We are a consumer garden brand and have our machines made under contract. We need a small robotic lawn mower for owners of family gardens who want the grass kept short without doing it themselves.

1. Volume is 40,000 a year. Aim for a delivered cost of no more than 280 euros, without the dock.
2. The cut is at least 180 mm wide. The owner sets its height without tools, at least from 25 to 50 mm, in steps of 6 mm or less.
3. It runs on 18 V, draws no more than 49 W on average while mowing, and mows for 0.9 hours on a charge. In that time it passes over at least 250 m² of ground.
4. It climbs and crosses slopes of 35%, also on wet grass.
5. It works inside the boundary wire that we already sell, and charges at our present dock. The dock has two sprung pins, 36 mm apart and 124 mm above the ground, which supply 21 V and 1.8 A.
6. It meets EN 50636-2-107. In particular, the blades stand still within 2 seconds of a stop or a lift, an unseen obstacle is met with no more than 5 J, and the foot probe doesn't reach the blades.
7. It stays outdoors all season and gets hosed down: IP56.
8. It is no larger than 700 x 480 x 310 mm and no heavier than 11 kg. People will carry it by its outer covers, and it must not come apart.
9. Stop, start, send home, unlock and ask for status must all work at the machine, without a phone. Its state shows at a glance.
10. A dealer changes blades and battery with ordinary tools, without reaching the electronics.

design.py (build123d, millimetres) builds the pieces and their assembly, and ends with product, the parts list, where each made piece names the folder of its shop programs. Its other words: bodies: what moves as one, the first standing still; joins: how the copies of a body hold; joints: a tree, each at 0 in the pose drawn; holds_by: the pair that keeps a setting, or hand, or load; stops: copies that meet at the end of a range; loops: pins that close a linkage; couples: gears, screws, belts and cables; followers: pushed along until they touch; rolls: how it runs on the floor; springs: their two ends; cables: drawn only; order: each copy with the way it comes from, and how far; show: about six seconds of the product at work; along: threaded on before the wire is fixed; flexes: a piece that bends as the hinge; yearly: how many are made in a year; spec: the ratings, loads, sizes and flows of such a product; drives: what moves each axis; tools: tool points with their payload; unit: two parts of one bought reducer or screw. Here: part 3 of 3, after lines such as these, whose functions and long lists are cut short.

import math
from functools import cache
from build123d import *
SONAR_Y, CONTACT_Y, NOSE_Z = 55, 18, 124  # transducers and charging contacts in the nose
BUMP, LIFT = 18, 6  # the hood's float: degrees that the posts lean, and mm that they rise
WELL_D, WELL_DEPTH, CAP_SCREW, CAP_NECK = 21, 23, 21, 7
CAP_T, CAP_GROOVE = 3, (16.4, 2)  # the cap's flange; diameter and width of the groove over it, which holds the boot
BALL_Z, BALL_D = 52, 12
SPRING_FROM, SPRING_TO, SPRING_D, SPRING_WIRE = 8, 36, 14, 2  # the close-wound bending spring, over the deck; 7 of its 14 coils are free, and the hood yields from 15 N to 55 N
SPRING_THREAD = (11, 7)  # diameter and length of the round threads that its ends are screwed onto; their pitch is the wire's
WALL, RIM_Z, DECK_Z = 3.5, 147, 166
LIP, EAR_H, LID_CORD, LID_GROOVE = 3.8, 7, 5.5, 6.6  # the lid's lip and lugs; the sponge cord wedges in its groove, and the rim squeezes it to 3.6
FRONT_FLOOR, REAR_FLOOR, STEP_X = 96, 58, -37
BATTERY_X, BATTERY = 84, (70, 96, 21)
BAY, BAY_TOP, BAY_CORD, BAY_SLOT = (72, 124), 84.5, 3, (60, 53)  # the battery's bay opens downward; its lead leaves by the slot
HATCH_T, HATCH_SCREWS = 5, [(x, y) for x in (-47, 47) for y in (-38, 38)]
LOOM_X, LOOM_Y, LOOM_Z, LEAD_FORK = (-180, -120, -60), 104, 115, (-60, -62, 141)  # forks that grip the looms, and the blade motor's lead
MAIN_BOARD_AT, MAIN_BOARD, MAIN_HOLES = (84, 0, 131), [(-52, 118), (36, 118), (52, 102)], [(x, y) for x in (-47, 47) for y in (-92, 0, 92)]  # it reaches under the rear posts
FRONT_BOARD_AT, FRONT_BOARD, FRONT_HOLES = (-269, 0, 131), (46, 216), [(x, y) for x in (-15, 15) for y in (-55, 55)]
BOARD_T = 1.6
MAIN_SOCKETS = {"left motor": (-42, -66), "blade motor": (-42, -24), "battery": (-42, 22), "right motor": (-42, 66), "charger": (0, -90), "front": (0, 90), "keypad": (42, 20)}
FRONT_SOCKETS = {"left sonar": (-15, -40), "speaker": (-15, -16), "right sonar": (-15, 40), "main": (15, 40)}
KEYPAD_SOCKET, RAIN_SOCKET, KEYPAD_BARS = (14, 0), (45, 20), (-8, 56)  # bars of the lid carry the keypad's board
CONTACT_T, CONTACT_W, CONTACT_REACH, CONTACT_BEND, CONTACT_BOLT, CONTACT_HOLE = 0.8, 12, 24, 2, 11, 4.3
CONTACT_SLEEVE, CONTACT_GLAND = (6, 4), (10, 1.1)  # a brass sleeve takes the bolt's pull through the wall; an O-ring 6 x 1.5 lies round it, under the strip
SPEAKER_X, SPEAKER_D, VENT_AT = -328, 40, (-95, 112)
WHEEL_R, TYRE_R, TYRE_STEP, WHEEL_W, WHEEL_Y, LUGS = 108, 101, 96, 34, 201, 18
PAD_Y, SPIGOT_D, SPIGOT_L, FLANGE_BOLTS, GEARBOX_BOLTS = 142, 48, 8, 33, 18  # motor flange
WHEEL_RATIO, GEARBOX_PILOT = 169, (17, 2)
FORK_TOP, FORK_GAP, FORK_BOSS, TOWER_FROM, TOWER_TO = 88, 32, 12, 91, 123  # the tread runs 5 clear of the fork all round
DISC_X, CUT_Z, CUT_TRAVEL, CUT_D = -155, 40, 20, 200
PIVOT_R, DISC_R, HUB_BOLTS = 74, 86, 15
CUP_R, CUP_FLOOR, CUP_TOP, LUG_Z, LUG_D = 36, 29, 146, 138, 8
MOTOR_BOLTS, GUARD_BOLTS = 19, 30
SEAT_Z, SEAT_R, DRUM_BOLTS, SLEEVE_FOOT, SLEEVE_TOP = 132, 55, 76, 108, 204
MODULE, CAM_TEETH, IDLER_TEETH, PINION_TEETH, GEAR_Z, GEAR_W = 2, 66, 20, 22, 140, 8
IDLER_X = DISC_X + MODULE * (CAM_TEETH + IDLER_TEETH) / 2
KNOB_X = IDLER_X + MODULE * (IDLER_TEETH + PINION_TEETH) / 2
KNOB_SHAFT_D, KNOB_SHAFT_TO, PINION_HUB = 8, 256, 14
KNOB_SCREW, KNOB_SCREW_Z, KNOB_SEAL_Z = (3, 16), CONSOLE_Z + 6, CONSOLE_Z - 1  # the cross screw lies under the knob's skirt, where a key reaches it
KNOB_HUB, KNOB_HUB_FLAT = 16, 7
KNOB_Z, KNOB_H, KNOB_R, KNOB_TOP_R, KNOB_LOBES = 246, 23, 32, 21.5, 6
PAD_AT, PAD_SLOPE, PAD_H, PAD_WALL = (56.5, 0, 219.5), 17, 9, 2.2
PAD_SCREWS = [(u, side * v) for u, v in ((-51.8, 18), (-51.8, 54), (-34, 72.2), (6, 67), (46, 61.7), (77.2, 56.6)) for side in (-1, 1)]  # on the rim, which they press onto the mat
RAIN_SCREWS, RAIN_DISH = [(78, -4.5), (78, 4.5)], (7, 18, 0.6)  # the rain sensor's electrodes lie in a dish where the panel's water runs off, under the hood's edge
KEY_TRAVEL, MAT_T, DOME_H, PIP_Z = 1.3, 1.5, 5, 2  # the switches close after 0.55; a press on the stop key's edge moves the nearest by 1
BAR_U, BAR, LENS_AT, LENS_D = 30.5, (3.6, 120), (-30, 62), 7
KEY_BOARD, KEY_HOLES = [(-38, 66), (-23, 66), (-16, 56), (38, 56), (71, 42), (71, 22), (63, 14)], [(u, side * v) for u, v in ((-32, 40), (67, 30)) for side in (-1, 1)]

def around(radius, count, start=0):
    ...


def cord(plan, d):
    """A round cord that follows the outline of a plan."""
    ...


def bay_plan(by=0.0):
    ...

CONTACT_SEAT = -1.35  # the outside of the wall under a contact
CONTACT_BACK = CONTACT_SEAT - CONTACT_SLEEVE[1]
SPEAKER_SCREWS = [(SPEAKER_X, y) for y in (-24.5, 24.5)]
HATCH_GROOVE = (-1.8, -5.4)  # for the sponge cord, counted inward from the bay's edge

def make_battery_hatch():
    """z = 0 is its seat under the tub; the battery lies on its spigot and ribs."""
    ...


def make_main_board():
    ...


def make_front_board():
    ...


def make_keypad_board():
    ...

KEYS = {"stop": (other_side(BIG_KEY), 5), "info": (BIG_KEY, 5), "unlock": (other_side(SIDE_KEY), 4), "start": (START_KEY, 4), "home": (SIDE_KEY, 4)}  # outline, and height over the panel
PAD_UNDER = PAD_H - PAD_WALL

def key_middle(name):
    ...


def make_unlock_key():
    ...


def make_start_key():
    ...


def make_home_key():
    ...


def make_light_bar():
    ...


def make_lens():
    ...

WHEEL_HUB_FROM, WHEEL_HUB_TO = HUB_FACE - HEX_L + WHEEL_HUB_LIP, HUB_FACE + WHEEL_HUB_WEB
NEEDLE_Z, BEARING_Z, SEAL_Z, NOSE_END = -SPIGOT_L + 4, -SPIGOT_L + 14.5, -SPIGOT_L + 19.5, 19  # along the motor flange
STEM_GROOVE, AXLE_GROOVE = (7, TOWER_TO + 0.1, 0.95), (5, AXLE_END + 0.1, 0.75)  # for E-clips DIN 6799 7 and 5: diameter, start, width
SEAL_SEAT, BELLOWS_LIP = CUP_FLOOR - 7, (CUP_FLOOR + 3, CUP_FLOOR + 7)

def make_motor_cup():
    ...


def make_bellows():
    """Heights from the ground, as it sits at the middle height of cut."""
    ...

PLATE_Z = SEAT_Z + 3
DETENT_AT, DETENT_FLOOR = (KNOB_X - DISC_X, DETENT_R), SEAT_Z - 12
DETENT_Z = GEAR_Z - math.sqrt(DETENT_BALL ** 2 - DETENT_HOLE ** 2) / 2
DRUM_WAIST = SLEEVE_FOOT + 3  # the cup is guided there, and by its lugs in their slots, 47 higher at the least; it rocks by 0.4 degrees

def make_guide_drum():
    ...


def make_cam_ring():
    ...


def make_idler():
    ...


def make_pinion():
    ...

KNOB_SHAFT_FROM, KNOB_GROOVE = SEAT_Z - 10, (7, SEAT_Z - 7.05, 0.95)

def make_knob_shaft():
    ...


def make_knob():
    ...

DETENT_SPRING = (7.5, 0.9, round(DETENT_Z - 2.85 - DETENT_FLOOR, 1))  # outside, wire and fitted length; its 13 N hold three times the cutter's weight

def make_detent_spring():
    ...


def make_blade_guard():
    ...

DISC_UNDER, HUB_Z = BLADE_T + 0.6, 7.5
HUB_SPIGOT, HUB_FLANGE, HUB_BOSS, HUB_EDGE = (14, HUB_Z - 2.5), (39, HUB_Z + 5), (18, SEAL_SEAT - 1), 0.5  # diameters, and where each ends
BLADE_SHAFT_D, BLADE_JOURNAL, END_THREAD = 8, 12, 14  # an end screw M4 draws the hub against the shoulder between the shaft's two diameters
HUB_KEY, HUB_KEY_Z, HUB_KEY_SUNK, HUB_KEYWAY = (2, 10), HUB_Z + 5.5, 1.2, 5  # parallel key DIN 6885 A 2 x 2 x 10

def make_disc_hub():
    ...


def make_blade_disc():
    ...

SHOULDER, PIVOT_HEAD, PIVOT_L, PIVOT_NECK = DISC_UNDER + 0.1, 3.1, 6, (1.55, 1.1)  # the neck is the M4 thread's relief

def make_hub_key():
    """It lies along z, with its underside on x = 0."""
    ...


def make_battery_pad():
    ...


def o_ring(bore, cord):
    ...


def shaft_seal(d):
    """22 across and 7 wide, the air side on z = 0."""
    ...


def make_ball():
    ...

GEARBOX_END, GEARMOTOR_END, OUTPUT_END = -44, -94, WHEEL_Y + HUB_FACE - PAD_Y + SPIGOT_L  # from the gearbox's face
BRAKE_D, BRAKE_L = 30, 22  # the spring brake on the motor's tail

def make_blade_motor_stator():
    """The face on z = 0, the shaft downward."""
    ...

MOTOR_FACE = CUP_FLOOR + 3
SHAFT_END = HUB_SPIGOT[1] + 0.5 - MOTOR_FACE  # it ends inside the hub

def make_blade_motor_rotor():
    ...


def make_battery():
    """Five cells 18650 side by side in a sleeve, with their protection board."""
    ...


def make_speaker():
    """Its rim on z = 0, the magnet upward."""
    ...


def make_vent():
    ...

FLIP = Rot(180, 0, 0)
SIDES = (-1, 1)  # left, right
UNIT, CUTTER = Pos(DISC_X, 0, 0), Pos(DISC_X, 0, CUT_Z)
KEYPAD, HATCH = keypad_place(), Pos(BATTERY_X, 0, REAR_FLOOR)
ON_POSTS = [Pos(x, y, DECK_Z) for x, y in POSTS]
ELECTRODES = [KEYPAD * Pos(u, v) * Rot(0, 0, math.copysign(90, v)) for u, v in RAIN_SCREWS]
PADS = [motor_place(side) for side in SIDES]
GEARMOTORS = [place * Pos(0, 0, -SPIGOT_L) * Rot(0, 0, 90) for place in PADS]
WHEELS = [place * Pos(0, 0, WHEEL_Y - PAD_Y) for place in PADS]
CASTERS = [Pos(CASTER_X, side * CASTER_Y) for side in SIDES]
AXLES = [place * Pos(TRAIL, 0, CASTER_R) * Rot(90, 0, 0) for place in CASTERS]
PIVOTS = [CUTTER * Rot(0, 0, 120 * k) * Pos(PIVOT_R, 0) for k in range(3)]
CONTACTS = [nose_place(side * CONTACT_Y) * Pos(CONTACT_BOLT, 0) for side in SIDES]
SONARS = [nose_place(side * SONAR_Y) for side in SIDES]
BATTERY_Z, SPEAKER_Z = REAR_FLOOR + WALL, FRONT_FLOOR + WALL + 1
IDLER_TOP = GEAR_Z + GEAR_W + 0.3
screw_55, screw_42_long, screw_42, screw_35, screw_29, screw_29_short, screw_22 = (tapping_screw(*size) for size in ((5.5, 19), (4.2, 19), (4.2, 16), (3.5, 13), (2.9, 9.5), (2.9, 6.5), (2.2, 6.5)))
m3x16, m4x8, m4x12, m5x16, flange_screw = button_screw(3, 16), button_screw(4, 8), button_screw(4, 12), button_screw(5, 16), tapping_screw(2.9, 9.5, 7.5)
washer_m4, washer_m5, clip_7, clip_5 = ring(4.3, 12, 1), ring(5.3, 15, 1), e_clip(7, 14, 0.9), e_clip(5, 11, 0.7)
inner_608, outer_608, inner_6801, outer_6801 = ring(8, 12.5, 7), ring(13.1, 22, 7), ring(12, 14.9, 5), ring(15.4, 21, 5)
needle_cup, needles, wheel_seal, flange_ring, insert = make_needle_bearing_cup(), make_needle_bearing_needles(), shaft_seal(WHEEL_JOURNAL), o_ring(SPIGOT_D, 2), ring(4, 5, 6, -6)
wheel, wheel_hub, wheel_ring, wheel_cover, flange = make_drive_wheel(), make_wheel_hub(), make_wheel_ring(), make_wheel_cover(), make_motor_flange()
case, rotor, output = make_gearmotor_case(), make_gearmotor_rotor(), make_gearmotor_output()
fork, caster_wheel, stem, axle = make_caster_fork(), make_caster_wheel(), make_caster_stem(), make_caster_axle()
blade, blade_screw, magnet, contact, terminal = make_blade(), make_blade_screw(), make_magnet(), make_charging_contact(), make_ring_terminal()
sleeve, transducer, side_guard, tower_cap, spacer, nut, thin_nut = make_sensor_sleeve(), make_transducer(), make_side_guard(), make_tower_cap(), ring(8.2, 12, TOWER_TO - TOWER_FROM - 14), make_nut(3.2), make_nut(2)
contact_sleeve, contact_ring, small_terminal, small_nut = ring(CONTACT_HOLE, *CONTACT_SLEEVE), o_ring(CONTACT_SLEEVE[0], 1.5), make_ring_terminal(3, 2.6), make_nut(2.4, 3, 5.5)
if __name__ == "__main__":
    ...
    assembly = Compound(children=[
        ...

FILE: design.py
        KEYPAD * make_unlock_key(),  # Unlock key-1
        KEYPAD * make_start_key(),  # Start key-1
        KEYPAD * make_home_key(),  # Home key-1
        KEYPAD * make_light_bar(),  # Light bar-1
        KEYPAD * Pos(*LENS_AT, PAD_UNDER) * make_lens(),  # Lens-1
        KEYPAD * Pos(0, 0, -BOARD_T) * make_keypad_board(),  # Keypad board-1

        *[KEYPAD * Pos(u, v, -BOARD_T) * FLIP * screw_22 for u, v in KEY_HOLES],  # Keypad board screw
        *[KEYPAD * Pos(u, v, -WALL) * FLIP * flange_screw for u, v in PAD_SCREWS],  # Keypad screw
        *[place * Pos(0, 0, PAD_H - RAIN_DISH[2]) * m3x16 for place in ELECTRODES],  # Rain electrode
        *[place * Pos(0, 0, -WALL) * FLIP * small_terminal for place in ELECTRODES],  # Rain terminal
        *[place * Pos(0, 0, -WALL - 0.8) * FLIP * small_nut for place in ELECTRODES],  # Rain nut
        *[place * flange for place in PADS],  # Motor flange
        *[place * Pos(0, 0, -1.6) * flange_ring for place in PADS],  # Flange O-ring
        *[place * Pos(x, y, 4) * screw_42 for place in PADS for x, y in around(FLANGE_BOLTS, 4, 45)],  # Flange screw
        *[place * case for place in GEARMOTORS],  # Gearmotor case
        *[place * rotor for place in GEARMOTORS],  # Gearmotor rotor
        *[place * Rot(0, 0, -90) * output for place in GEARMOTORS],  # Gearmotor output
        *[place * Pos(x, y, 4) * m4x8 for place in GEARMOTORS for x, y in around(GEARBOX_BOLTS, 4, 45)],  # Gearbox screw
        *[place * Pos(0, 0, NEEDLE_Z) * needle_cup for place in PADS],  # Needle bearing cup
        *[place * Pos(0, 0, NEEDLE_Z) * needles for place in PADS],  # Needle bearing needles
        *[place * Pos(0, 0, BEARING_Z) * outer_6801 for place in PADS],  # Wheel bearing outer ring
        *[place * Pos(0, 0, BEARING_Z) * inner_6801 for place in PADS],  # Wheel bearing inner ring
        *[place * Pos(0, 0, SEAL_Z + 7) * FLIP * wheel_seal for place in PADS],  # Wheel shaft seal
        *[place * wheel for place in WHEELS],  # Drive wheel
        *[place * wheel_hub for place in WHEELS],  # Wheel hub
        *[place * wheel_ring for place in WHEELS],  # Wheel ring
        *[place * wheel_cover for place in WHEELS],  # Wheel cover
        *[place * Pos(0, 0, WHEEL_HUB_TO) * washer_m5 for place in WHEELS],  # Wheel washer
        *[place * Pos(0, 0, WHEEL_HUB_TO + 1) * m5x16 for place in WHEELS],  # Wheel screw
        *[place * Pos(0, 0, z) * outer_608 for place in CASTERS for z in (TOWER_FROM, TOWER_TO - 7)],  # Caster bearing outer ring
        *[place * Pos(0, 0, z) * inner_608 for place in CASTERS for z in (TOWER_FROM, TOWER_TO - 7)],  # Caster bearing inner ring
        *[place * Pos(0, 0, TOWER_FROM + 7) * spacer for place in CASTERS],  # Bearing spacer
        *[place * Pos(0, 0, TOWER_TO) * tower_cap for place in CASTERS],  # Tower cap
        *[place * stem for place in CASTERS],  # Caster stem
        *[place * Pos(0, 0, STEM_GROOVE[1]) * clip_7 for place in CASTERS],  # Stem clip
        *[place * fork for place in CASTERS],  # Caster fork
        *[place * caster_wheel for place in AXLES],  # Caster wheel
        *[place * axle for place in AXLES],  # Caster axle
        *[place * Pos(0, 0, AXLE_GROOVE[1]) * clip_5 for place in AXLES],  # Axle clip
        UNIT * make_guide_drum(),  # Guide drum-1
        *[UNIT * Pos(x, y, PLATE_Z) * screw_35 for x, y in around(DRUM_BOLTS, 8, 22.5)],  # Drum screw
        UNIT * make_bellows(),  # Bellows-1
        UNIT * make_cam_ring(),  # Cam ring-1
        Pos(IDLER_X, 0, GEAR_Z) * Rot(0, 0, 180 / IDLER_TEETH) * make_idler(),  # Idler-1
        Pos(IDLER_X, 0, IDLER_TOP) * washer_m4,  # Idler washer-1
        Pos(IDLER_X, 0, IDLER_TOP + 1) * screw_35,  # Idler screw-1
        Pos(KNOB_X, 0, GEAR_Z) * make_pinion(),  # Pinion-1
        Pos(KNOB_X, 0) * make_knob_shaft(),  # Knob shaft-1
        Pos(KNOB_X, 0, KNOB_GROOVE[1]) * clip_7,  # Knob shaft clip-1
        Pos(KNOB_X, 0, KNOB_SEAL_Z + 1.2) * o_ring(KNOB_SHAFT_D, 2),  # Knob O-ring-1
        Pos(KNOB_X, 0, KNOB_Z) * make_knob(),  # Knob-1
        Pos(KNOB_X, KNOB_HUB_FLAT + 0.02, KNOB_SCREW_Z) * Rot(-90, 0, 0) * m3x16,  # Knob screw-1
        UNIT * Pos(*DETENT_AT, DETENT_Z) * make_ball(),  # Detent ball-1
        UNIT * Pos(*DETENT_AT, DETENT_FLOOR) * make_detent_spring(),  # Detent spring-1
        CUTTER * make_motor_cup(),  # Motor cup-1
        CUTTER * Pos(0, 0, MOTOR_FACE) * make_blade_motor_stator(),  # Blade motor stator-1
        CUTTER * Pos(0, 0, MOTOR_FACE) * make_blade_motor_rotor(),  # Blade motor rotor-1
        *[CUTTER * Pos(x, y, CUP_FLOOR) * FLIP * m4x8 for x, y in around(MOTOR_BOLTS, 4, 45)],  # Motor screw
        CUTTER * Pos(0, 0, SEAL_SEAT) * shaft_seal(BLADE_JOURNAL),  # Blade shaft seal-1
        CUTTER * make_blade_guard(),  # Blade guard-1
        *[CUTTER * Pos(x, y, CUP_FLOOR - 3) * FLIP * screw_35 for x, y in around(GUARD_BOLTS, 4)],  # Guard screw
        CUTTER * make_disc_hub(),  # Disc hub-1
        CUTTER * Pos(BLADE_SHAFT_D / 2 - HUB_KEY_SUNK, 0, HUB_KEY_Z) * make_hub_key(),  # Hub key-1
        CUTTER * Pos(0, 0, HUB_SPIGOT[1] - 1) * washer_m4,  # Hub washer-1
        CUTTER * Pos(0, 0, HUB_SPIGOT[1] - 1) * FLIP * m4x12,  # Hub screw-1
        CUTTER * make_blade_disc(),  # Blade disc-1
        *[CUTTER * Pos(x, y, HUB_Z - 3) * FLIP * m4x8 for x, y in around(HUB_BOLTS, 3, 60)],  # Disc screw
        *[place * Pos(0, 0, DISC_UNDER) * FLIP * insert for place in PIVOTS],  # Disc insert
        *[place * blade for place in PIVOTS],  # Blade
        *[place * Pos(0, 0, DISC_UNDER) * FLIP * blade_screw for place in PIVOTS],  # Blade screw
        Pos(BATTERY_X, 0, BATTERY_Z) * make_battery(),  # Battery-1
        Pos(BATTERY_X, 0, BAY_TOP) * make_battery_pad(),  # Battery pad-1
        HATCH * make_battery_hatch(),  # Battery hatch-1
        HATCH * Pos(0, 0, -1) * cord(bay_plan(sum(HATCH_GROOVE) / 2), BAY_CORD),  # Hatch seal-1
        *[HATCH * Pos(x, y, -HATCH_T) * FLIP * screw_35 for x, y in HATCH_SCREWS],  # Hatch screw
        Pos(*MAIN_BOARD_AT) * make_main_board(),  # Main board-1
        Pos(*FRONT_BOARD_AT) * make_front_board(),  # Front board-1
        *[Pos(*at) * Pos(x, y, BOARD_T) * screw_29 for at, holes in ((MAIN_BOARD_AT, MAIN_HOLES), (FRONT_BOARD_AT, FRONT_HOLES)) for x, y in holes],  # Board screw
        *[place * Pos(0, 0, CONTACT_SEAT) * contact for place in CONTACTS],  # Charging contact
        *[place * Pos(0, 0, CONTACT_BACK) * contact_sleeve for place in CONTACTS],  # Contact sleeve
        *[place * Pos(0, 0, CONTACT_SEAT - CONTACT_GLAND[1] / 2) * contact_ring for place in CONTACTS],  # Contact O-ring
        *[place * Pos(0, 0, CONTACT_SEAT + CONTACT_T) * m4x12 for place in CONTACTS],  # Contact screw
        *[place * Pos(0, 0, CONTACT_BACK) * FLIP * thin_nut for place in CONTACTS],  # Contact thin nut
        *[place * Pos(0, 0, CONTACT_BACK - 2) * Rot(0, 180, 0) * terminal for place in CONTACTS],  # Ring terminal
        *[place * Pos(0, 0, CONTACT_BACK - 2.8) * FLIP * Rot(0, 0, 30) * nut for place in CONTACTS],  # Contact nut
        *[place * Pos(0, 0, 9) * sleeve for place in SONARS],  # Sensor sleeve
        *[place * Pos(0, 0, 12) * transducer for place in SONARS],  # Ultrasonic transducer
        Pos(SPEAKER_X, 0, SPEAKER_Z) * make_speaker(),  # Speaker-1
        Pos(SPEAKER_X, 0, SPEAKER_Z - 0.5) * o_ring(36, 1.5),  # Speaker seal-1
        *[Pos(x, y, SPEAKER_Z + 3) * washer_m4 for x, y in SPEAKER_SCREWS],  # Speaker washer
        *[Pos(x, y, SPEAKER_Z + 4) * screw_29_short for x, y in SPEAKER_SCREWS],  # Speaker screw
        Pos(*VENT_AT, FRONT_FLOOR) * make_vent(),  # Vent-1
    ])


# ---- The product
def made(name, material, finish, **more):
    return {name: {"folder": name.lower().replace(" ", "_"), "material": material, "finish": finish, **more}}


def bought(what, *names, **more):
    return {name: {"bought": what, **more} for name in names}


def copies(name, count, first=1):
    return [f"{name}-{k}" for k in range(first, first + count)]


def tapped(d, pitch, a, b, male=False):
    return {"male": male, "d": d, "pitch": pitch, "from": list(a), "to": list(b)}


def spring_thread(z, way, male=False):
    return tapped(SPRING_THREAD[0], SPRING_WIRE, (0, 0, z), (0, 0, z + way * SPRING_THREAD[1]), male)


def locked_screw(kind, d, pitch, length, grams, *names):
    """A machine screw with a locking patch on its thread."""
    return bought(f"{kind} M{d} x {length} with locking patch", *names, grams=grams, threads=[tapped(d, pitch, (0, 0, 0), (0, 0, -length), True)], **STAINLESS)


def step(what, way, travel):
    return {"put": [what] if isinstance(what, str) else what, "from": list(way), "travel": travel}


def spot(place, x=0, y=0, z=0):
    return [round(v, 3) for v in (place * Pos(x, y, z)).position]


def cable(d, colour, *points):
    """Points are (x, y, z) on the chassis, or (body, x, y, z); the cable leaves its first point straight toward the next, and enters its last straight from the one before."""
    at = [Vector(p[-3:]) for p in points]
    ways = [((at[min(k + 1, len(at) - 1)] - p).normalized() + (p - at[max(k - 1, 0)]).normalized()) if 0 < k < len(at) - 1 else at[k + 1] - p if k == 0 else p - at[k - 1] for k, p in enumerate(at)]
    return {"d": d, "finish": f"{colour} rubber", "through": [[p[0] if len(p) > 3 else "chassis", list(q), [round(v, 3) for v in way.normalized()]] for p, q, way in zip(points, at, ways)]}


def plug(board_at, sockets, name):
    """The last two points of a cable, down into its socket."""
    x, y = sockets[name]
    return [(board_at[0] + x, board_at[1] + y, board_at[2] + z) for z in (14, 9)]


def to_main(name):
    return plug(MAIN_BOARD_AT, MAIN_SOCKETS, name)


def through_forks(side, rise=0):
    return [(x + reach, side * LOOM_Y, LOOM_Z + rise) for x in LOOM_X for reach in (-5, 5)]


def to_front(name):
    return plug(FRONT_BOARD_AT, FRONT_SOCKETS, name)


WHITE, ORANGE, DARK, BLACK = "#f0f0f0 plastic", "#f37a1f plastic", "#3a3c3d plastic", "#232425 plastic"
STAINLESS = {"material": "stainless steel 304", "finish": "stainless steel"}
GEARMOTOR = f"brushless planetary gearbox motor 18 V 30 W with Hall sensors, 32 mm, {WHEEL_RATIO}:1, 4.5 N m, 41 rpm, spring-applied brake 30 mN m on the motor shaft"
BLADE_MOTOR = "brushless motor 18 V 55 W with Hall sensors and two ball bearings, 48 mm, 3000 rpm, 0.17 N m"
SEALING_SCREW, SPONGE = "button head sealing screw, O-ring under the head,", {"material": "foam", "finish": "black rubber"}
NEEDLE_BEARING, CASTER_BEARING = "drawn cup needle bearing HK1210, 12 x 16 x 10", "sealed ball bearing 608-2RS, 8 x 22 x 7"
UP, DOWN, FORE, AFT = [0, 0, 1], [0, 0, -1], [-1, 0, 0], [1, 0, 0]
PAD_UP = [math.sin(math.radians(PAD_SLOPE)), 0, math.cos(math.radians(PAD_SLOPE))]
PAD_DOWN = [-v for v in PAD_UP]
HANDS, LEADS = list(zip((1, 2), SIDES, ("left", "right"))), list(zip(SIDES, ("red", "black")))
KEY_COPIES = {name: f"{name.capitalize()} key-1" for name in KEYS}

product = {
    "name": "Robotic lawn mower",
    "yearly": 40000,
    "pieces": {
        **made("Top cover", "ASA", WHITE), **made("Rear cover", "ASA", ORANGE), **made("Front band", "ASA", ORANGE), **made("Badge", "ASA", ORANGE), **made("Hood frame", "PP", DARK),
        **made("Post socket", "acetal (POM)", "white plastic"), **made("Post head", "PA6", BLACK, threads=[spring_thread(SPRING_TO, -1, True)]),
        **made("Post plunger", "acetal (POM)", "white plastic", threads=[spring_thread(SPRING_FROM, 1, True)]),
        **made("Post cap", "PA6-GF30", BLACK), **made("Post boot", "rubber EPDM", "black rubber"),
        **made("Lift spring", "stainless steel 304", "stainless steel"),
        **made("Tub", "PP-GF30", BLACK), **made("Lid", "PP-GF30", BLACK), **made("Battery hatch", "PP-GF30", BLACK), **made("Side guard", "PP-GF30", BLACK), **made("Toe guard", "PP-GF30", BLACK), **made("Tower cap", "rubber EPDM", "black rubber"),
        **made("Charging contact", "phosphor bronze", "nickel"), **made("Sensor sleeve", "rubber EPDM", "black rubber"),
        **made("Main board", "FR4", "green"), **made("Front board", "FR4", "green"), **made("Keypad board", "FR4", "green"),
        **made("Keypad housing", "ASA", "#2c2e2f plastic"), **made("Key mat", "silicone", "clear"), **made("Light bar", "PC", "#d8d8d8 plastic"), **made("Lens", "PC", "#d8d8d8 plastic"),
        **made("Stop key", "ASA", "#e8303a plastic"), **made("Info key", "ASA", DARK), **made("Unlock key", "ASA", DARK), **made("Start key", "ASA", DARK), **made("Home key", "ASA", DARK),
        **made("Drive wheel", "PP", DARK), **made("Wheel hub", "sintered steel", "zinc steel"), **made("Wheel cover", "PP", "#3e4245 plastic"), **made("Wheel ring", "ASA", ORANGE), **made("Motor flange", "PA6-GF30", BLACK),
        **made("Caster fork", "PA6-GF30", BLACK), **made("Caster wheel", "PP", DARK), **made("Caster stem", "stainless steel 304", "stainless steel"), **made("Caster axle", "stainless steel 304", "stainless steel"),
        **made("Guide drum", "PA6-GF30", BLACK), **made("Motor cup", "PP-GF30", BLACK), **made("Bellows", "rubber EPDM", "black rubber"), **made("Blade guard", "PP-GF30", BLACK),
        **made("Cam ring", "acetal (POM)", "white plastic"), **made("Idler", "PA6", DARK), **made("Pinion", "acetal (POM)", "white plastic"),
        **made("Knob shaft", "stainless steel 303", "stainless steel", threads=[tapped(3, 0.5, (0, KNOB_SHAFT_D / 2, KNOB_SCREW_Z), (0, -KNOB_SHAFT_D / 2, KNOB_SCREW_Z))]),
        **made("Knob", "PA6-GF30", "#2c2e2f plastic"), **made("Detent spring", "stainless steel 304", "stainless steel"),
        **made("Disc hub", "aluminium 6061-T6", "aluminium", threads=[tapped(4, 0.7, (x, y, HUB_Z), (x, y, HUB_Z + 5)) for x, y in around(HUB_BOLTS, 3, 60)]),
        **made("Blade disc", "PA6-GF30", BLACK), **made("Blade", "stainless steel 420", "stainless steel"),
        **made("Blade screw", "stainless steel 304", "stainless steel", threads=[tapped(4, 0.7, (0, 0, -PIVOT_NECK[1]), (0, 0, -PIVOT_L), True)]),  # fitted with thread locker
        **bought(f"close-wound spring {SPRING_WIRE} x {SPRING_D} x {SPRING_TO - SPRING_FROM}, plain ends, 15 N initial tension", "Bending spring", grams=13.1, **STAINLESS,
                 threads=[spring_thread(0, 1), spring_thread(SPRING_TO - SPRING_FROM, -1)]),
        **bought("TAPPING 5.5x19", "Cover screw", **STAINLESS), **bought("TAPPING 4.2x19", "Lid screw", **STAINLESS), **bought("TAPPING 4.2x16", "Flange screw", "Magnet screw", **STAINLESS),
        **bought("TAPPING 3.5x13", "Hood screw", "Drum screw", "Idler screw", "Guard screw", "Side guard screw", "Toe guard screw", "Hatch screw", **STAINLESS),
        **bought("TAPPING 2.9x9.5", "Cap screw", "Socket screw", "Board screw", **STAINLESS), **bought("TAPPING 2.9x6.5", "Speaker screw", **STAINLESS), **bought("TAPPING 2.2x6.5", "Keypad board screw", **STAINLESS),
        **bought("thread-forming screw for plastics 2.9 x 9.5, flange head 7.5", "Keypad screw", grams=0.9, threads=[tapped(2.9, -1.1, (0, 0, 0), (0, 0, -9.5), True)], **STAINLESS),
        # The O-rings under the sealing screws' heads are not drawn
        **locked_screw(SEALING_SCREW, 4, 0.7, 8, 1.3, "Gearbox screw", "Motor screw"), **locked_screw(SEALING_SCREW, 4, 0.7, 12, 1.7, "Contact screw"), **locked_screw(SEALING_SCREW, 3, 0.5, 16, 1, "Rain electrode"),
        **locked_screw("button head screw", 4, 0.7, 8, 1.3, "Disc screw"), **locked_screw("button head screw", 5, 0.8, 16, 3.4, "Wheel screw"), **locked_screw("button head screw", 4, 0.7, 12, 1.7, "Hub screw"),
        **locked_screw("button head screw", 3, 0.5, 16, 1, "Knob screw"), **bought("ISO4032 M3", "Rain nut", **STAINLESS),
        **bought("ISO4032 M4", "Contact nut", **STAINLESS), **bought("ISO4035 M4", "Contact thin nut", **STAINLESS), **bought("INSERT M4x6", "Disc insert"), **bought("NYLON M4", "Magnet washer"),
        **bought("parallel key DIN 6885 A 2 x 2 x 10", "Hub key", material="steel C45", finish="bright steel", grams=0.3),
        **bought("brass spacer sleeve 4.3 x 6 x 4", "Contact sleeve", material="brass", finish="nickel", grams=0.5),
        **bought("large washer ISO7093 M4, 12 x 1", "Idler washer", "Speaker washer", "Hub washer", grams=0.8, **STAINLESS), **bought("large washer ISO7093 M5, 15 x 1", "Wheel washer", grams=1.2, **STAINLESS),
        **bought("DIN6799 7", "Stem clip", "Knob shaft clip"), **bought("DIN6799 5", "Axle clip", **STAINLESS), **bought("BALL 8", "Detent ball"), **bought("MAGNET 10x5", "Lift magnet"),
        **bought("ring magnet 20 x 5 x 5, magnetised along, neodymium", "Bump magnet", material="neodymium", finish="nickel", grams=11),
        **bought("spacer sleeve 8.2 x 12 x 18", "Bearing spacer", material="aluminium", finish="aluminium", grams=2.9),
        **bought(f"closed-cell EPDM sponge cord {LID_CORD}, joined to a ring", "Lid seal", grams=18, **SPONGE), **bought(f"closed-cell EPDM sponge cord {BAY_CORD}, joined to a ring", "Hatch seal", grams=1.5, **SPONGE),
        **bought("closed-cell EPDM sponge cord 1.5, joined to a ring", "Speaker seal", grams=0.1, **SPONGE), **bought("self-adhesive EPDM foam pad 50 x 70 x 3", "Battery pad", grams=1.5, **SPONGE),
        **bought(CASTER_BEARING, "Caster bearing outer ring", material="bearing steel 100Cr6", finish="bright steel", grams=8.5),
        **bought(CASTER_BEARING, "Caster bearing inner ring", material="bearing steel 100Cr6", finish="bright steel", grams=3.5),
        **bought("BEARING 6801", "Wheel bearing outer ring", "Wheel bearing inner ring"),
        **bought(NEEDLE_BEARING, "Needle bearing cup", material="case-hardened sheet steel", finish="bright steel", grams=2.53),
        **bought(NEEDLE_BEARING, "Needle bearing needles", material="bearing steel 100Cr6 needles in a steel cage", finish="bright steel", grams=2.07),
        **bought("rotary shaft seal 12 x 22 x 7, type A, nbr", "Wheel shaft seal", "Blade shaft seal", material="rubber", finish="black rubber", grams=4.1),
        **bought("ORING 48x2", "Flange O-ring"), **bought("ORING 8x2", "Knob O-ring"), **bought("ORING 6x1.5", "Contact O-ring"), **bought("ORING 20x1.5", "Cap O-ring"),
        **bought(GEARMOTOR, "Gearmotor case", material="steel", finish="zinc steel", grams=540, threads=[tapped(4, 0.7, (x, y, 0), (x, y, -5)) for x, y in around(GEARBOX_BOLTS, 4, 45)]),
        **bought(GEARMOTOR, "Gearmotor rotor", material="steel", finish="bright steel", grams=85),
        **bought(GEARMOTOR, "Gearmotor output", material="steel", finish="bright steel", grams=67, threads=[tapped(5, 0.8, (0, 0, OUTPUT_END), (0, 0, OUTPUT_END - 14))]),
        **bought(BLADE_MOTOR, "Blade motor stator", material="steel", finish="zinc steel", grams=380, threads=[tapped(4, 0.7, (x, y, 0), (x, y, 7)) for x, y in around(MOTOR_BOLTS, 4, 45)]),
        **bought(BLADE_MOTOR, "Blade motor rotor", material="steel", finish="bright steel", grams=170, threads=[tapped(4, 0.7, (0, 0, SHAFT_END), (0, 0, SHAFT_END + END_THREAD))]),
        **bought("lithium-ion battery pack 18 V 2.5 Ah, five cells 18650, with protection board and thermistor", "Battery", material="plastic", finish="blue plastic", grams=330),
        **bought("waterproof ultrasonic transducer 40 kHz, 16 mm", "Ultrasonic transducer", material="aluminium", finish="black paint", grams=5),
        **bought("waterproof loudspeaker 40 x 5.5, 8 ohm, 1 W", "Speaker", material="zinc steel", finish="zinc steel", grams=11),
        **bought("snap-in pressure vent with PTFE membrane, 12 mm", "Vent", material="PA6", finish="black plastic", grams=1),
        **bought("crimp ring terminal M4, 0.5-1.5 mm2", "Ring terminal", material="copper", finish="tin", grams=0.7), **bought("crimp ring terminal M3, 0.25-0.5 mm2", "Rain terminal", material="copper", finish="tin", grams=0.3),
    },
    "bodies": {
        "chassis": ["Tub-1"],
        "plungers": copies("Post plunger", 4) + copies("Lift magnet", 4) + copies("Bending spring", 4),
        "hood": ["Hood frame-1", "Top cover-1", "Rear cover-1", "Front band-1", "Badge-1", "Bump magnet-1", "Magnet washer-1", "Magnet screw-1", *copies("Cover screw", 4), *copies("Hood screw", 6), *copies("Post socket", 4), *copies("Socket screw", 8)],
        **{f"post {k}": [f"Post head-{k}"] for k in range(1, 5)},
        **{f"{hand} wheel": [f"{name}-{k}" for name in ("Drive wheel", "Wheel hub", "Wheel ring", "Wheel cover", "Wheel washer", "Wheel screw", "Gearmotor output", "Wheel bearing inner ring", "Needle bearing needles")] for k, _, hand in HANDS},
        **{f"{hand} rotor": [f"Gearmotor rotor-{k}"] for k, _, hand in HANDS},
        **{f"{hand} fork": [f"{name}-{k}" for name in ("Caster fork", "Caster stem", "Stem clip", "Bearing spacer", "Caster axle", "Axle clip")] + copies("Caster bearing inner ring", 2, 2 * k - 1) for k, _, hand in HANDS},
        **{f"{hand} caster wheel": [f"Caster wheel-{k}"] for k, _, hand in HANDS},
        "knob": ["Knob-1", "Knob shaft-1", "Knob screw-1", "Pinion-1", "Knob shaft clip-1"], "idler": ["Idler-1"], "cam": ["Cam ring-1"], "detent": ["Detent ball-1"],
        "carrier": ["Motor cup-1", "Blade motor stator-1", "Blade shaft seal-1", "Blade guard-1", *copies("Motor screw", 4), *copies("Guard screw", 4)],
        "disc": ["Blade disc-1", "Disc hub-1", "Hub key-1", "Hub washer-1", "Hub screw-1", "Blade motor rotor-1", *copies("Disc screw", 3), *copies("Disc insert", 3), *copies("Blade screw", 3)],
        **{f"blade {k}": [f"Blade-{k}"] for k in (1, 2, 3)},
        **{f"{name} key": [copy] for name, copy in KEY_COPIES.items()},
    },
    "joins": [
        ["Badge-1", "Top cover-1", "glue"], ["Battery pad-1", "Battery-1", "glue"], ["Light bar-1", "Keypad housing-1", "glue"], ["Lens-1", "Keypad housing-1", "glue"],
        ["Vent-1", "Tub-1", "snap"], ["Pinion-1", "Knob shaft-1", "press"], ["Blade shaft seal-1", "Motor cup-1", "press"],
        *[[f"{a}-{k}", b.format(k), how] for k in range(1, 5) for a, b, how in (
            ("Lift magnet", "Post plunger-{}", "press"), ("Post boot", "Post cap-{}", "press"), ("Caster bearing outer ring", "Tub-1", "press"))],
        *[[f"{a}-{k}", b.format(k), how] for k in (1, 2) for a, b, how in (
            ("Drive wheel", "Wheel hub-{}", "overmould"), ("Tower cap", "Tub-1", "press"), ("Wheel cover", "Drive wheel-{}", "snap"), ("Needle bearing cup", "Motor flange-{}", "press"), ("Wheel bearing outer ring", "Motor flange-{}", "press"),
            ("Wheel shaft seal", "Motor flange-{}", "press"), ("Caster stem", "Caster fork-{}", "press"),
            ("Sensor sleeve", "Tub-1", "press"), ("Ultrasonic transducer", "Sensor sleeve-{}", "press"))],
        *[[f"Wheel bearing inner ring-{k}", f"Gearmotor output-{k}", "glue"] for k in (1, 2)],  # anaerobic retaining compound of medium strength, on degreased steel
        *[[f"Post socket-{k}", f"Post head-{k}", "snap"] for k in range(1, 5)],
        *[[f"Disc insert-{k}", "Blade disc-1", "press"] for k in (1, 2, 3)],  # knurled, and melted in
    ],
    "joints": [
        *[{"name": f"{hand} wheel", "type": "hinge", "on": "chassis", "moves": f"{hand} wheel", "at": [0, side * PAD_Y, WHEEL_R], "axis": [0, -1, 0]} for _, side, hand in HANDS],
        *[{"name": f"{hand} rotor", "type": "hinge", "on": "chassis", "moves": f"{hand} rotor", "at": spot(GEARMOTORS[k - 1], z=-65), "axis": [0, -1, 0]} for k, _, hand in HANDS],
        *[{"name": f"{hand} swivel", "type": "hinge", "on": "chassis", "moves": f"{hand} fork", "at": spot(CASTERS[k - 1], z=TOWER_FROM + 16), "axis": UP} for k, _, hand in HANDS],
        *[{"name": f"{hand} caster", "type": "hinge", "on": f"{hand} fork", "moves": f"{hand} caster wheel", "at": spot(AXLES[k - 1]), "axis": [0, -1, 0]} for k, _, hand in HANDS],
        {"name": "knob", "type": "hinge", "on": "chassis", "moves": "knob", "at": [KNOB_X, 0, GEAR_Z], "axis": UP, "range": [-180, 180], "holds_by": ["Detent ball-1", "Pinion-1"]},
        {"name": "idler", "type": "hinge", "on": "chassis", "moves": "idler", "at": [IDLER_X, 0, GEAR_Z], "axis": UP},
        {"name": "cam", "type": "hinge", "on": "chassis", "moves": "cam", "at": [DISC_X, 0, GEAR_Z], "axis": UP},
        {"name": "detent", "type": "slide", "on": "chassis", "moves": "detent", "at": spot(UNIT, *DETENT_AT, DETENT_Z), "axis": UP, "range": [-1.6, 0]},
        # The cup only lies on the cam's ramps, and can ride up over a stone; here it follows them
        {"name": "cutting height", "type": "slide", "on": "chassis", "moves": "carrier", "at": [DISC_X, 0, DRUM_WAIST], "axis": UP, "range": [-CUT_TRAVEL, CUT_TRAVEL]},
        {"name": "blade disc", "type": "hinge", "on": "carrier", "moves": "disc", "at": spot(CUTTER, z=CUP_FLOOR + 8), "axis": UP},
        *[{"name": f"blade {k}", "type": "hinge", "on": "disc", "moves": f"blade {k}", "at": spot(place), "axis": UP} for k, place in enumerate(PIVOTS, 1)],
        # Each plunger rises by itself, so that one corner may lift; here the four are one slide
        {"name": "hood lift", "type": "slide", "on": "chassis", "moves": "plungers", "at": spot(ON_POSTS[0]), "axis": UP, "range": [0, LIFT]},
        # The sonar slows the mower to 0.2 m/s ahead of what it sees, and the springs then take its 0.2 J. What it misses, it meets with 1 J; EN 50636-2-107 allows 5.
        # The posts lean every way, and all four heads are balls; here they lean fore and aft on hinges
        *[{"name": f"post {k}" if k > 1 else "hood bump", "type": "hinge", "on": "plungers", "moves": f"post {k}", "at": spot(place, z=(SPRING_FROM + SPRING_TO) / 2), "axis": [0, 1, 0], "range": [-BUMP, BUMP],
           "flexes": f"Bending spring-{k}"} for k, place in enumerate(ON_POSTS, 1)],
        {"name": "hood ball", "type": "hinge", "on": "post 1", "moves": "hood", "at": spot(ON_POSTS[0], z=BALL_Z), "axis": [0, 1, 0], "range": [-BUMP, BUMP]},
        # The keys keep no setting: the mat's domes push them back up
        *[{"name": f"{name} key", "type": "slide", "on": "chassis", "moves": f"{name} key", "at": spot(KEYPAD, *key_middle(name), PAD_H), "axis": PAD_DOWN, "range": [0, KEY_TRAVEL], "holds_by": ["Key mat-1", copy]}
          for name, copy in KEY_COPIES.items()],
    ],
    "loops": [{"between": ["hood", f"post {k}"], "type": "ball", "at": spot(place, z=BALL_Z), "axis": [0, 1, 0]} for k, place in enumerate(ON_POSTS[1:], 2)],
    "stops": [
        *[{"joint": "knob", "at": end, "between": ["Cam ring-1", "Guide drum-1"]} for end in (-180, 180)],
        *[{"joint": "hood bump", "at": end, "between": ["Hood frame-1", "Lid-1"]} for end in (-BUMP, BUMP)],
        {"joint": "hood lift", "at": 0, "between": ["Post plunger-1", "Lid-1"]}, {"joint": "hood lift", "at": LIFT, "between": ["Post plunger-1", "Post cap-1"]},
        *[{"joint": f"{name} key", "at": end, "between": [copy, other]} for name, copy in KEY_COPIES.items() for end, other in ((0, "Keypad housing-1"), (KEY_TRAVEL, "Key mat-1"))],
    ],
    "couples": [
        *[{"follows": f"{hand} rotor", "drive": f"{hand} wheel", "ratio": WHEEL_RATIO, "between": [f"Gearmotor rotor-{k}", f"Gearmotor output-{k}"], "unit": True} for k, _, hand in HANDS],
        {"follows": "idler", "drive": "knob", "ratio": -PINION_TEETH / IDLER_TEETH, "between": ["Idler-1", "Pinion-1"]},
        {"follows": "cam", "drive": "idler", "ratio": -IDLER_TEETH / CAM_TEETH, "between": ["Cam ring-1", "Idler-1"]},
    ],
    "followers": [{"joint": "cutting height", "between": ["Motor cup-1", "Cam ring-1"], "toward": -1}, {"joint": "detent", "between": ["Detent ball-1", "Pinion-1"], "toward": 1}],
    "springs": [
        {"copy": "Detent spring-1", "from": ["chassis", spot(UNIT, *DETENT_AT, DETENT_FLOOR)], "to": ["detent", spot(UNIT, *DETENT_AT, DETENT_FLOOR + DETENT_SPRING[2])]},
        *[{"copy": f"Lift spring-{k}", "from": ["plungers", spot(place, z=3 - WELL_DEPTH)], "to": ["chassis", spot(place)]} for k, place in enumerate(ON_POSTS, 1)],
        *[{"copy": f"Bending spring-{k}", "from": ["plungers", spot(place, z=SPRING_FROM)], "to": [f"post {k}", spot(place, z=SPRING_TO)]} for k, place in enumerate(ON_POSTS, 1)],
        # Boots and bellows are no springs, but rubber sleeves that stretch between two bodies
        *[{"copy": f"Post boot-{k}", "from": ["chassis", spot(place, z=CAP_T)], "to": [f"post {k}", spot(place, z=SPRING_TO + 3)]} for k, place in enumerate(ON_POSTS, 1)],
        {"copy": "Bellows-1", "from": ["carrier", spot(CUTTER, z=BELLOWS_LIP[0])], "to": ["chassis", [DISC_X, 0, SEAT_Z]]},
    ],
    "rolls": {"along": FORE, "wheels": [[f"{hand} {joint}", f"{piece}-{k}"] for k, _, hand in HANDS for joint, piece in (("wheel", "Drive wheel"), ("caster", "Caster wheel"))]},

    "drives": [
        *[{"joint": f"{hand} wheel", "by": [f"Gearmotor case-{k}", f"Gearmotor rotor-{k}"], "rated": 4.5, "peak": 6.5, "speed": 246, "brake": True} for k, _, hand in HANDS],
        {"joint": "blade disc", "by": ["Blade motor stator-1", "Blade motor rotor-1"], "rated": 0.17, "peak": 0.3, "speed": 18000, "brake": False},
    ],
    "tools": [{"on": "Blade disc-1", "at": spot(CUTTER), "payload_kg": 0}],
    # Rails: battery 18 V, 12 A peak, through a 15 A fuse and the main switch, a transistor, to the main board; 5 V 1 A from its step-down converter; 3.3 V 0.6 A from its regulator.
    # The unlock key or the dock wakes the mower, and the controller holds the main switch on; switched off, it draws 2 uA.
    # Charging: the two contacts, 21 V 1.8 A (red and black leads), through a diode, a switch and a shunt; the controller charges from 0 to 45 C only, and ends the charge.
    # The wire of the pack's thermistor runs with its black lead
    # Left and right gearmotor, 1.7 A and 2.4 A peak each: a stage L6234 each. Blade motor, 3.7 A and 6.5 A peak: six transistors of 4 mOhm behind a supply switch of their own. Phases and Hall sensors share one lead.
    # Stop: two closed-circuit channels from the stop key (keypad lead), and one each from the front (grey loom) and the rear lift sensors; an open wire stops the mower too.
    # They clear two latches that only the start key sets. The controller brakes the blade; a second later one latch shuts the stages down, and the other cuts the blade's supply.
    # A spring closes the brake of each gearmotor, whose wires run in the motor's lead. One transistor opens both with 8 W, and holds them open with 2 W at half the voltage.
    # The controller closes them when the wheels stand; the latch that shuts the stages down closes them too, and so does any loss of current.
    # Boundary coils, front lift sensors, three-axis bump sensor, transducers and speaker: front board, 5 V and its own 3.3 V, grey loom. Rear lift sensors and tilt sensor: main board.
    # Keys, light bar and the rain electrodes' two leads: keypad board, 3.3 V, keypad lead, whose loop of 370 lets the lid lie beside the tub.
    "cables": [
        *[cable(5, "black", (0, side * 47, WHEEL_R + 22), (0, side * 47, WHEEL_R + 34), (4, side * 49, 162), (21, side * 56, 174), (38, side * 64, 165), *to_main(f"{hand} motor")) for _, side, hand in HANDS],
        cable(5, "black", ("carrier", DISC_X + 12, 0, CUT_Z + 96), ("carrier", DISC_X + 12, 0, CUT_Z + 100), ("carrier", DISC_X - 4, 0, CUT_Z + 150), (DISC_X + 20, -8, 220), (-112, -26, 212), (-92, -48, 172), (-78, -60, 147),
              LEAD_FORK, (-40, -54, 146), (-12, -34, 164), (20, -25, 175), (38, -24, 165), *to_main("blade motor")),
        *[cable(2.5, colour, *[(x, y + 2 - side * 2, z) for x, y, z in ((BATTERY_X, 50.5, 74.5), (72, 51, 75.5), (BAY_SLOT[0], 51, 86), (48, 48, 96), (31, 32, 104), (23, 24, 124), (23, 22, 148), (34, 22, 158), *to_main("battery"))]) for side, colour in LEADS],
        *[cable(2.5, colour, (-358.4, side * CONTACT_Y, 119), (-358.2, side * CONTACT_Y, 116), (-353, side * CONTACT_Y, 108.5), (-344, side * 17 - 1, 108), (-322, side * 8 - 24, 115), (-292, side * 3 - 74, 117), (-250, -102, 116 + side * 1.3),
                *through_forks(-1, side * 1.3 + 0.3), (-40, -103, 121 + side * 1.3), (-20, -100, 135 + side * 1.3), (10, side * 2 - 92, 146), (50, side * 2 - 87, 154), (74, side * 2 - 89, 155),
                *[(x + side * 2, y, z) for x, y, z in to_main("charger")]) for side, colour in LEADS],
        cable(4, "grey", *to_front("main")[::-1], (-249, 41, 155), (-237, 43, 156), (-224, 53, 144), (-213, 76, 131), (-202, 96, 119), *through_forks(1), (-40, 103, 121), (-20, 100, 135), (10, 92, 146), (50, 88, 155), (74, 89, 156), *to_main("front")),
        *[cable(2.5, "grey", (-376, side * SONAR_Y, NOSE_Z), (-360, side * SONAR_Y, NOSE_Z), (-322, side * 44, 143), (-304, side * 41, 152), (-291, side * 40, 154), *to_front(f"{hand} sonar")) for _, side, hand in HANDS],
        *[cable(1.4, colour, *[(x, y + side, z) for x, y, z in ((SPEAKER_X + 12, 0, SPEAKER_Z + 3), (SPEAKER_X + 12, 0, SPEAKER_Z + 8), (-305, -8, 140), (-293, -15, 152), *to_front("speaker"))]) for side, colour in LEADS],
        cable(4, "grey", spot(KEYPAD, *KEYPAD_SOCKET, -7), spot(KEYPAD, *KEYPAD_SOCKET, -15), (56, -9, 190), (38, -42, 191), (10, -55, 197), (-11, -27, 204), (-11, 27, 204), (10, 55, 197), (45, 58, 188), (85, 52, 175), (114, 34, 167), (125, 22, 157), *to_main("keypad")),
        *[cable(1.2, "blue", spot(place, 12, 0, -WALL - 1.5), spot(place, 17, 0, -WALL - 3), spot(place, 21, 9 * side, -16), spot(KEYPAD, 58, RAIN_SOCKET[1] / 2 + side * 12, -26),
                *[spot(KEYPAD, RAIN_SOCKET[0], RAIN_SOCKET[1] + side, w) for w in (-17, -7)]) for side, place in zip(SIDES, ELECTRODES)],
    ],
    "order": [
        {"put": ["Tub-1"]},
        *[step([f"Caster bearing {part} ring-{n}" for part in ("outer", "inner")], DOWN, 12) for n in (1, 3)], step(copies("Bearing spacer", 2), UP, 28),
        *[step([f"Caster bearing {part} ring-{n}" for part in ("outer", "inner")], UP, 12) for n in (2, 4)],
        *[s for k, side, hand in HANDS for s in (
            {"group": f"{hand} caster", "steps": [{"put": [f"Caster fork-{k}"]}, step(f"Caster stem-{k}", UP, 15), step(f"Caster wheel-{k}", DOWN, 50), step(f"Caster axle-{k}", [0, 1, 0], 48), step(f"Axle clip-{k}", FORE, 12)]},
            step(f"@{hand} caster", DOWN, 45), step(f"Stem clip-{k}", FORE, 14), step(f"Tower cap-{k}", UP, 14),
            {"group": f"{hand} drive", "steps": [
                # Both bearings are pressed into the bare flange, by cup and outer ring, with its spigot on the anvil
                {"put": [f"Motor flange-{k}"]}, step([f"Needle bearing cup-{k}", f"Needle bearing needles-{k}"], [0, side, 0], 26), step([f"Wheel bearing outer ring-{k}", f"Wheel bearing inner ring-{k}"], [0, side, 0], 16),
                # The shaft slides through them; the compound that it pushes out of the inner ring is wiped off before the seal goes on
                step([f"Gearmotor {part}-{k}" for part in ("case", "rotor", "output")], [0, -side, 0], 55),
                step(copies("Gearbox screw", 4, 4 * k - 3), [0, side, 0], 55), step(f"Wheel shaft seal-{k}", [0, side, 0], 38),
                step(f"Flange O-ring-{k}", [0, -side, 0], 105 + BRAKE_L)]},
            step(f"@{hand} drive", [0, side, 0], 110 + BRAKE_L), step(copies("Flange screw", 4, 4 * k - 3), [0, side, 0], 20))],
        {"group": "cutting unit", "steps": [
            {"put": ["Guide drum-1"]}, step("Cam ring-1", UP, 75), step("Detent spring-1", UP, 22), step("Detent ball-1", UP, 10),
            {"group": "knob shaft", "steps": [{"put": ["Knob shaft-1"]}, step("Pinion-1", DOWN, 36)]}, step("@knob shaft", UP, 22), step("Knob shaft clip-1", FORE, 14),
            step("Idler-1", UP, 12), step("Idler washer-1", UP, 5), step("Idler screw-1", UP, 16),
            {"group": "motor cup", "steps": [{"put": ["Motor cup-1"]}, step("Blade shaft seal-1", DOWN, 10), step(["Blade motor stator-1", "Blade motor rotor-1"], UP, 145), step(copies("Motor screw", 4), DOWN, 20),
                                             step("Hub key-1", AFT, 6), step("Disc hub-1", DOWN, 20), step("Hub washer-1", DOWN, 5), step("Hub screw-1", DOWN, 16)]},
            step("@motor cup", UP, 165), step("Bellows-1", DOWN, 90)]},
        step("@cutting unit", UP, 110), step(copies("Drum screw", 8), UP, 18),
        step("Vent-1", DOWN, 10), step("Speaker seal-1", UP, 10), step("Speaker-1", UP, 10), step(copies("Speaker washer", 2), UP, 5), step(copies("Speaker screw", 2), UP, 10),
        step(copies("Sensor sleeve", 2), FORE, 16), step(copies("Ultrasonic transducer", 2), FORE, 18),
        step(copies("Contact sleeve", 2), FORE, 8), step(copies("Contact O-ring", 2), FORE, 5), step(copies("Charging contact", 2), FORE, 10), step(copies("Contact screw", 2), FORE, 40), step(copies("Contact thin nut", 2), AFT, 10), step(copies("Ring terminal", 2), AFT, 10), step(copies("Contact nut", 2), AFT, 10),
        step(["Main board-1", "Front board-1"], UP, 50), step(copies("Board screw", len(MAIN_HOLES + FRONT_HOLES)), UP, 12),
        {"group": "lid", "steps": [
            {"put": ["Lid-1"]}, step("Lid seal-1", DOWN, 10),
            {"group": "keypad", "steps": [{"put": ["Keypad housing-1"]}, step(["Light bar-1", "Lens-1"], PAD_DOWN, 12), step(list(KEY_COPIES.values()), PAD_DOWN, 16), step("Key mat-1", PAD_DOWN, 8),
                                          step("Keypad board-1", PAD_DOWN, 8), step(copies("Keypad board screw", 4), PAD_DOWN, 10)]},
            step("@keypad", PAD_UP, 14), step(copies("Keypad screw", len(PAD_SCREWS)), PAD_DOWN, 12),
            step(copies("Rain electrode", 2), PAD_UP, 20), step(copies("Rain terminal", 2), PAD_DOWN, 8), step(copies("Rain nut", 2), PAD_DOWN, 8),
            *[s for k in range(1, 5) for s in (
                {"group": f"post {k}", "steps": [{"put": [f"Post plunger-{k}"]}, step(f"Lift magnet-{k}", AFT, 18), step(f"Lift spring-{k}", UP, 38), step(f"Post cap-{k}", UP, 22), step(f"Cap O-ring-{k}", DOWN, 24),
                                                 step(f"Bending spring-{k}", UP, 10), step(f"Post head-{k}", UP, 10), step(f"Post boot-{k}", UP, 60)]},
                step(f"@post {k}", UP, 26))],
            step(copies("Cap screw", 8), UP, 12)]},
        step("@lid", UP, 125), step(copies("Lid screw", 12), UP, 23), step("Knob O-ring-1", UP, 30), step("Knob-1", UP, 26), step("Knob screw-1", [0, 1, 0], 18),
        {"group": "battery", "steps": [{"put": ["Battery-1"]}, step("Battery pad-1", UP, 5)]}, step("@battery", DOWN, 30),
        step("Hatch seal-1", DOWN, 5), step("Battery hatch-1", DOWN, 18), step(copies("Hatch screw", 4), DOWN, 16),
        step(copies("Side guard", 2), DOWN, 10), step(copies("Side guard screw", 4), DOWN, 16), step("Toe guard-1", DOWN, 10), step(copies("Toe guard screw", 4), DOWN, 16), step("Blade guard-1", DOWN, 30), step(copies("Guard screw", 4), DOWN, 30),
        {"group": "blade disc", "steps": [{"put": ["Blade disc-1"]}, step(copies("Disc insert", 3), DOWN, 8), step(copies("Blade", 3), DOWN, 5), step(copies("Blade screw", 3), DOWN, 10)]},
        step("@blade disc", DOWN, 25), step(copies("Disc screw", 3), DOWN, 12),
        *[s for k, side, hand in HANDS for s in ({"group": f"{hand} wheel", "steps": [{"put": [f"Wheel hub-{k}"]}, step(f"Drive wheel-{k}", [0, side, 0], 36)]}, step(f"@{hand} wheel", [0, side, 0], 28))],
        *[step(f"{name}-{k}", [0, side, 0], travel) for k, side, _ in HANDS for name, travel in (("Wheel washer", 16), ("Wheel screw", 30), ("Wheel ring", 6), ("Wheel cover", 14))],
        {"group": "hood", "steps": [
            {"put": ["Hood frame-1"]}, step(copies("Post socket", 4), DOWN, 20), step(copies("Socket screw", 8), DOWN, 24), step("Bump magnet-1", DOWN, 8), step("Magnet washer-1", DOWN, 5), step("Magnet screw-1", DOWN, 18),
            step("Front band-1", UP, 130), step("Top cover-1", UP, 170), step("Rear cover-1", UP, 130),
            step(copies("Cover screw", 4), UP, 45), step(copies("Hood screw", 6), DOWN, 16), step("Badge-1", UP, 5)]},
        step("@hood", UP, 225),
    ],
    "show": [
        {"move": {"knob": 180}, "seconds": 1}, {"move": {"start key": KEY_TRAVEL}, "seconds": 0.2}, {"move": {"start key": 0}, "seconds": 0.2}, {"light": True, "seconds": 0.2},
        {"move": {"roll": 450, "blade disc": 3600}, "seconds": 2, "steady": True}, {"move": {"hood bump": BUMP}, "seconds": 0.2},
        {"move": {"hood bump": 0, "roll": 150, "blade disc": 5400, "left swivel": 180, "right swivel": -180}, "seconds": 1.2, "steady": True}, {"move": {"knob": -180}, "seconds": 1.2},
    ],
    "spec": {"size": [610, 427, None], "grams": 10150, "volts": 18, "watts": 49, "ip": 56, "run_hours": 0.9},
}
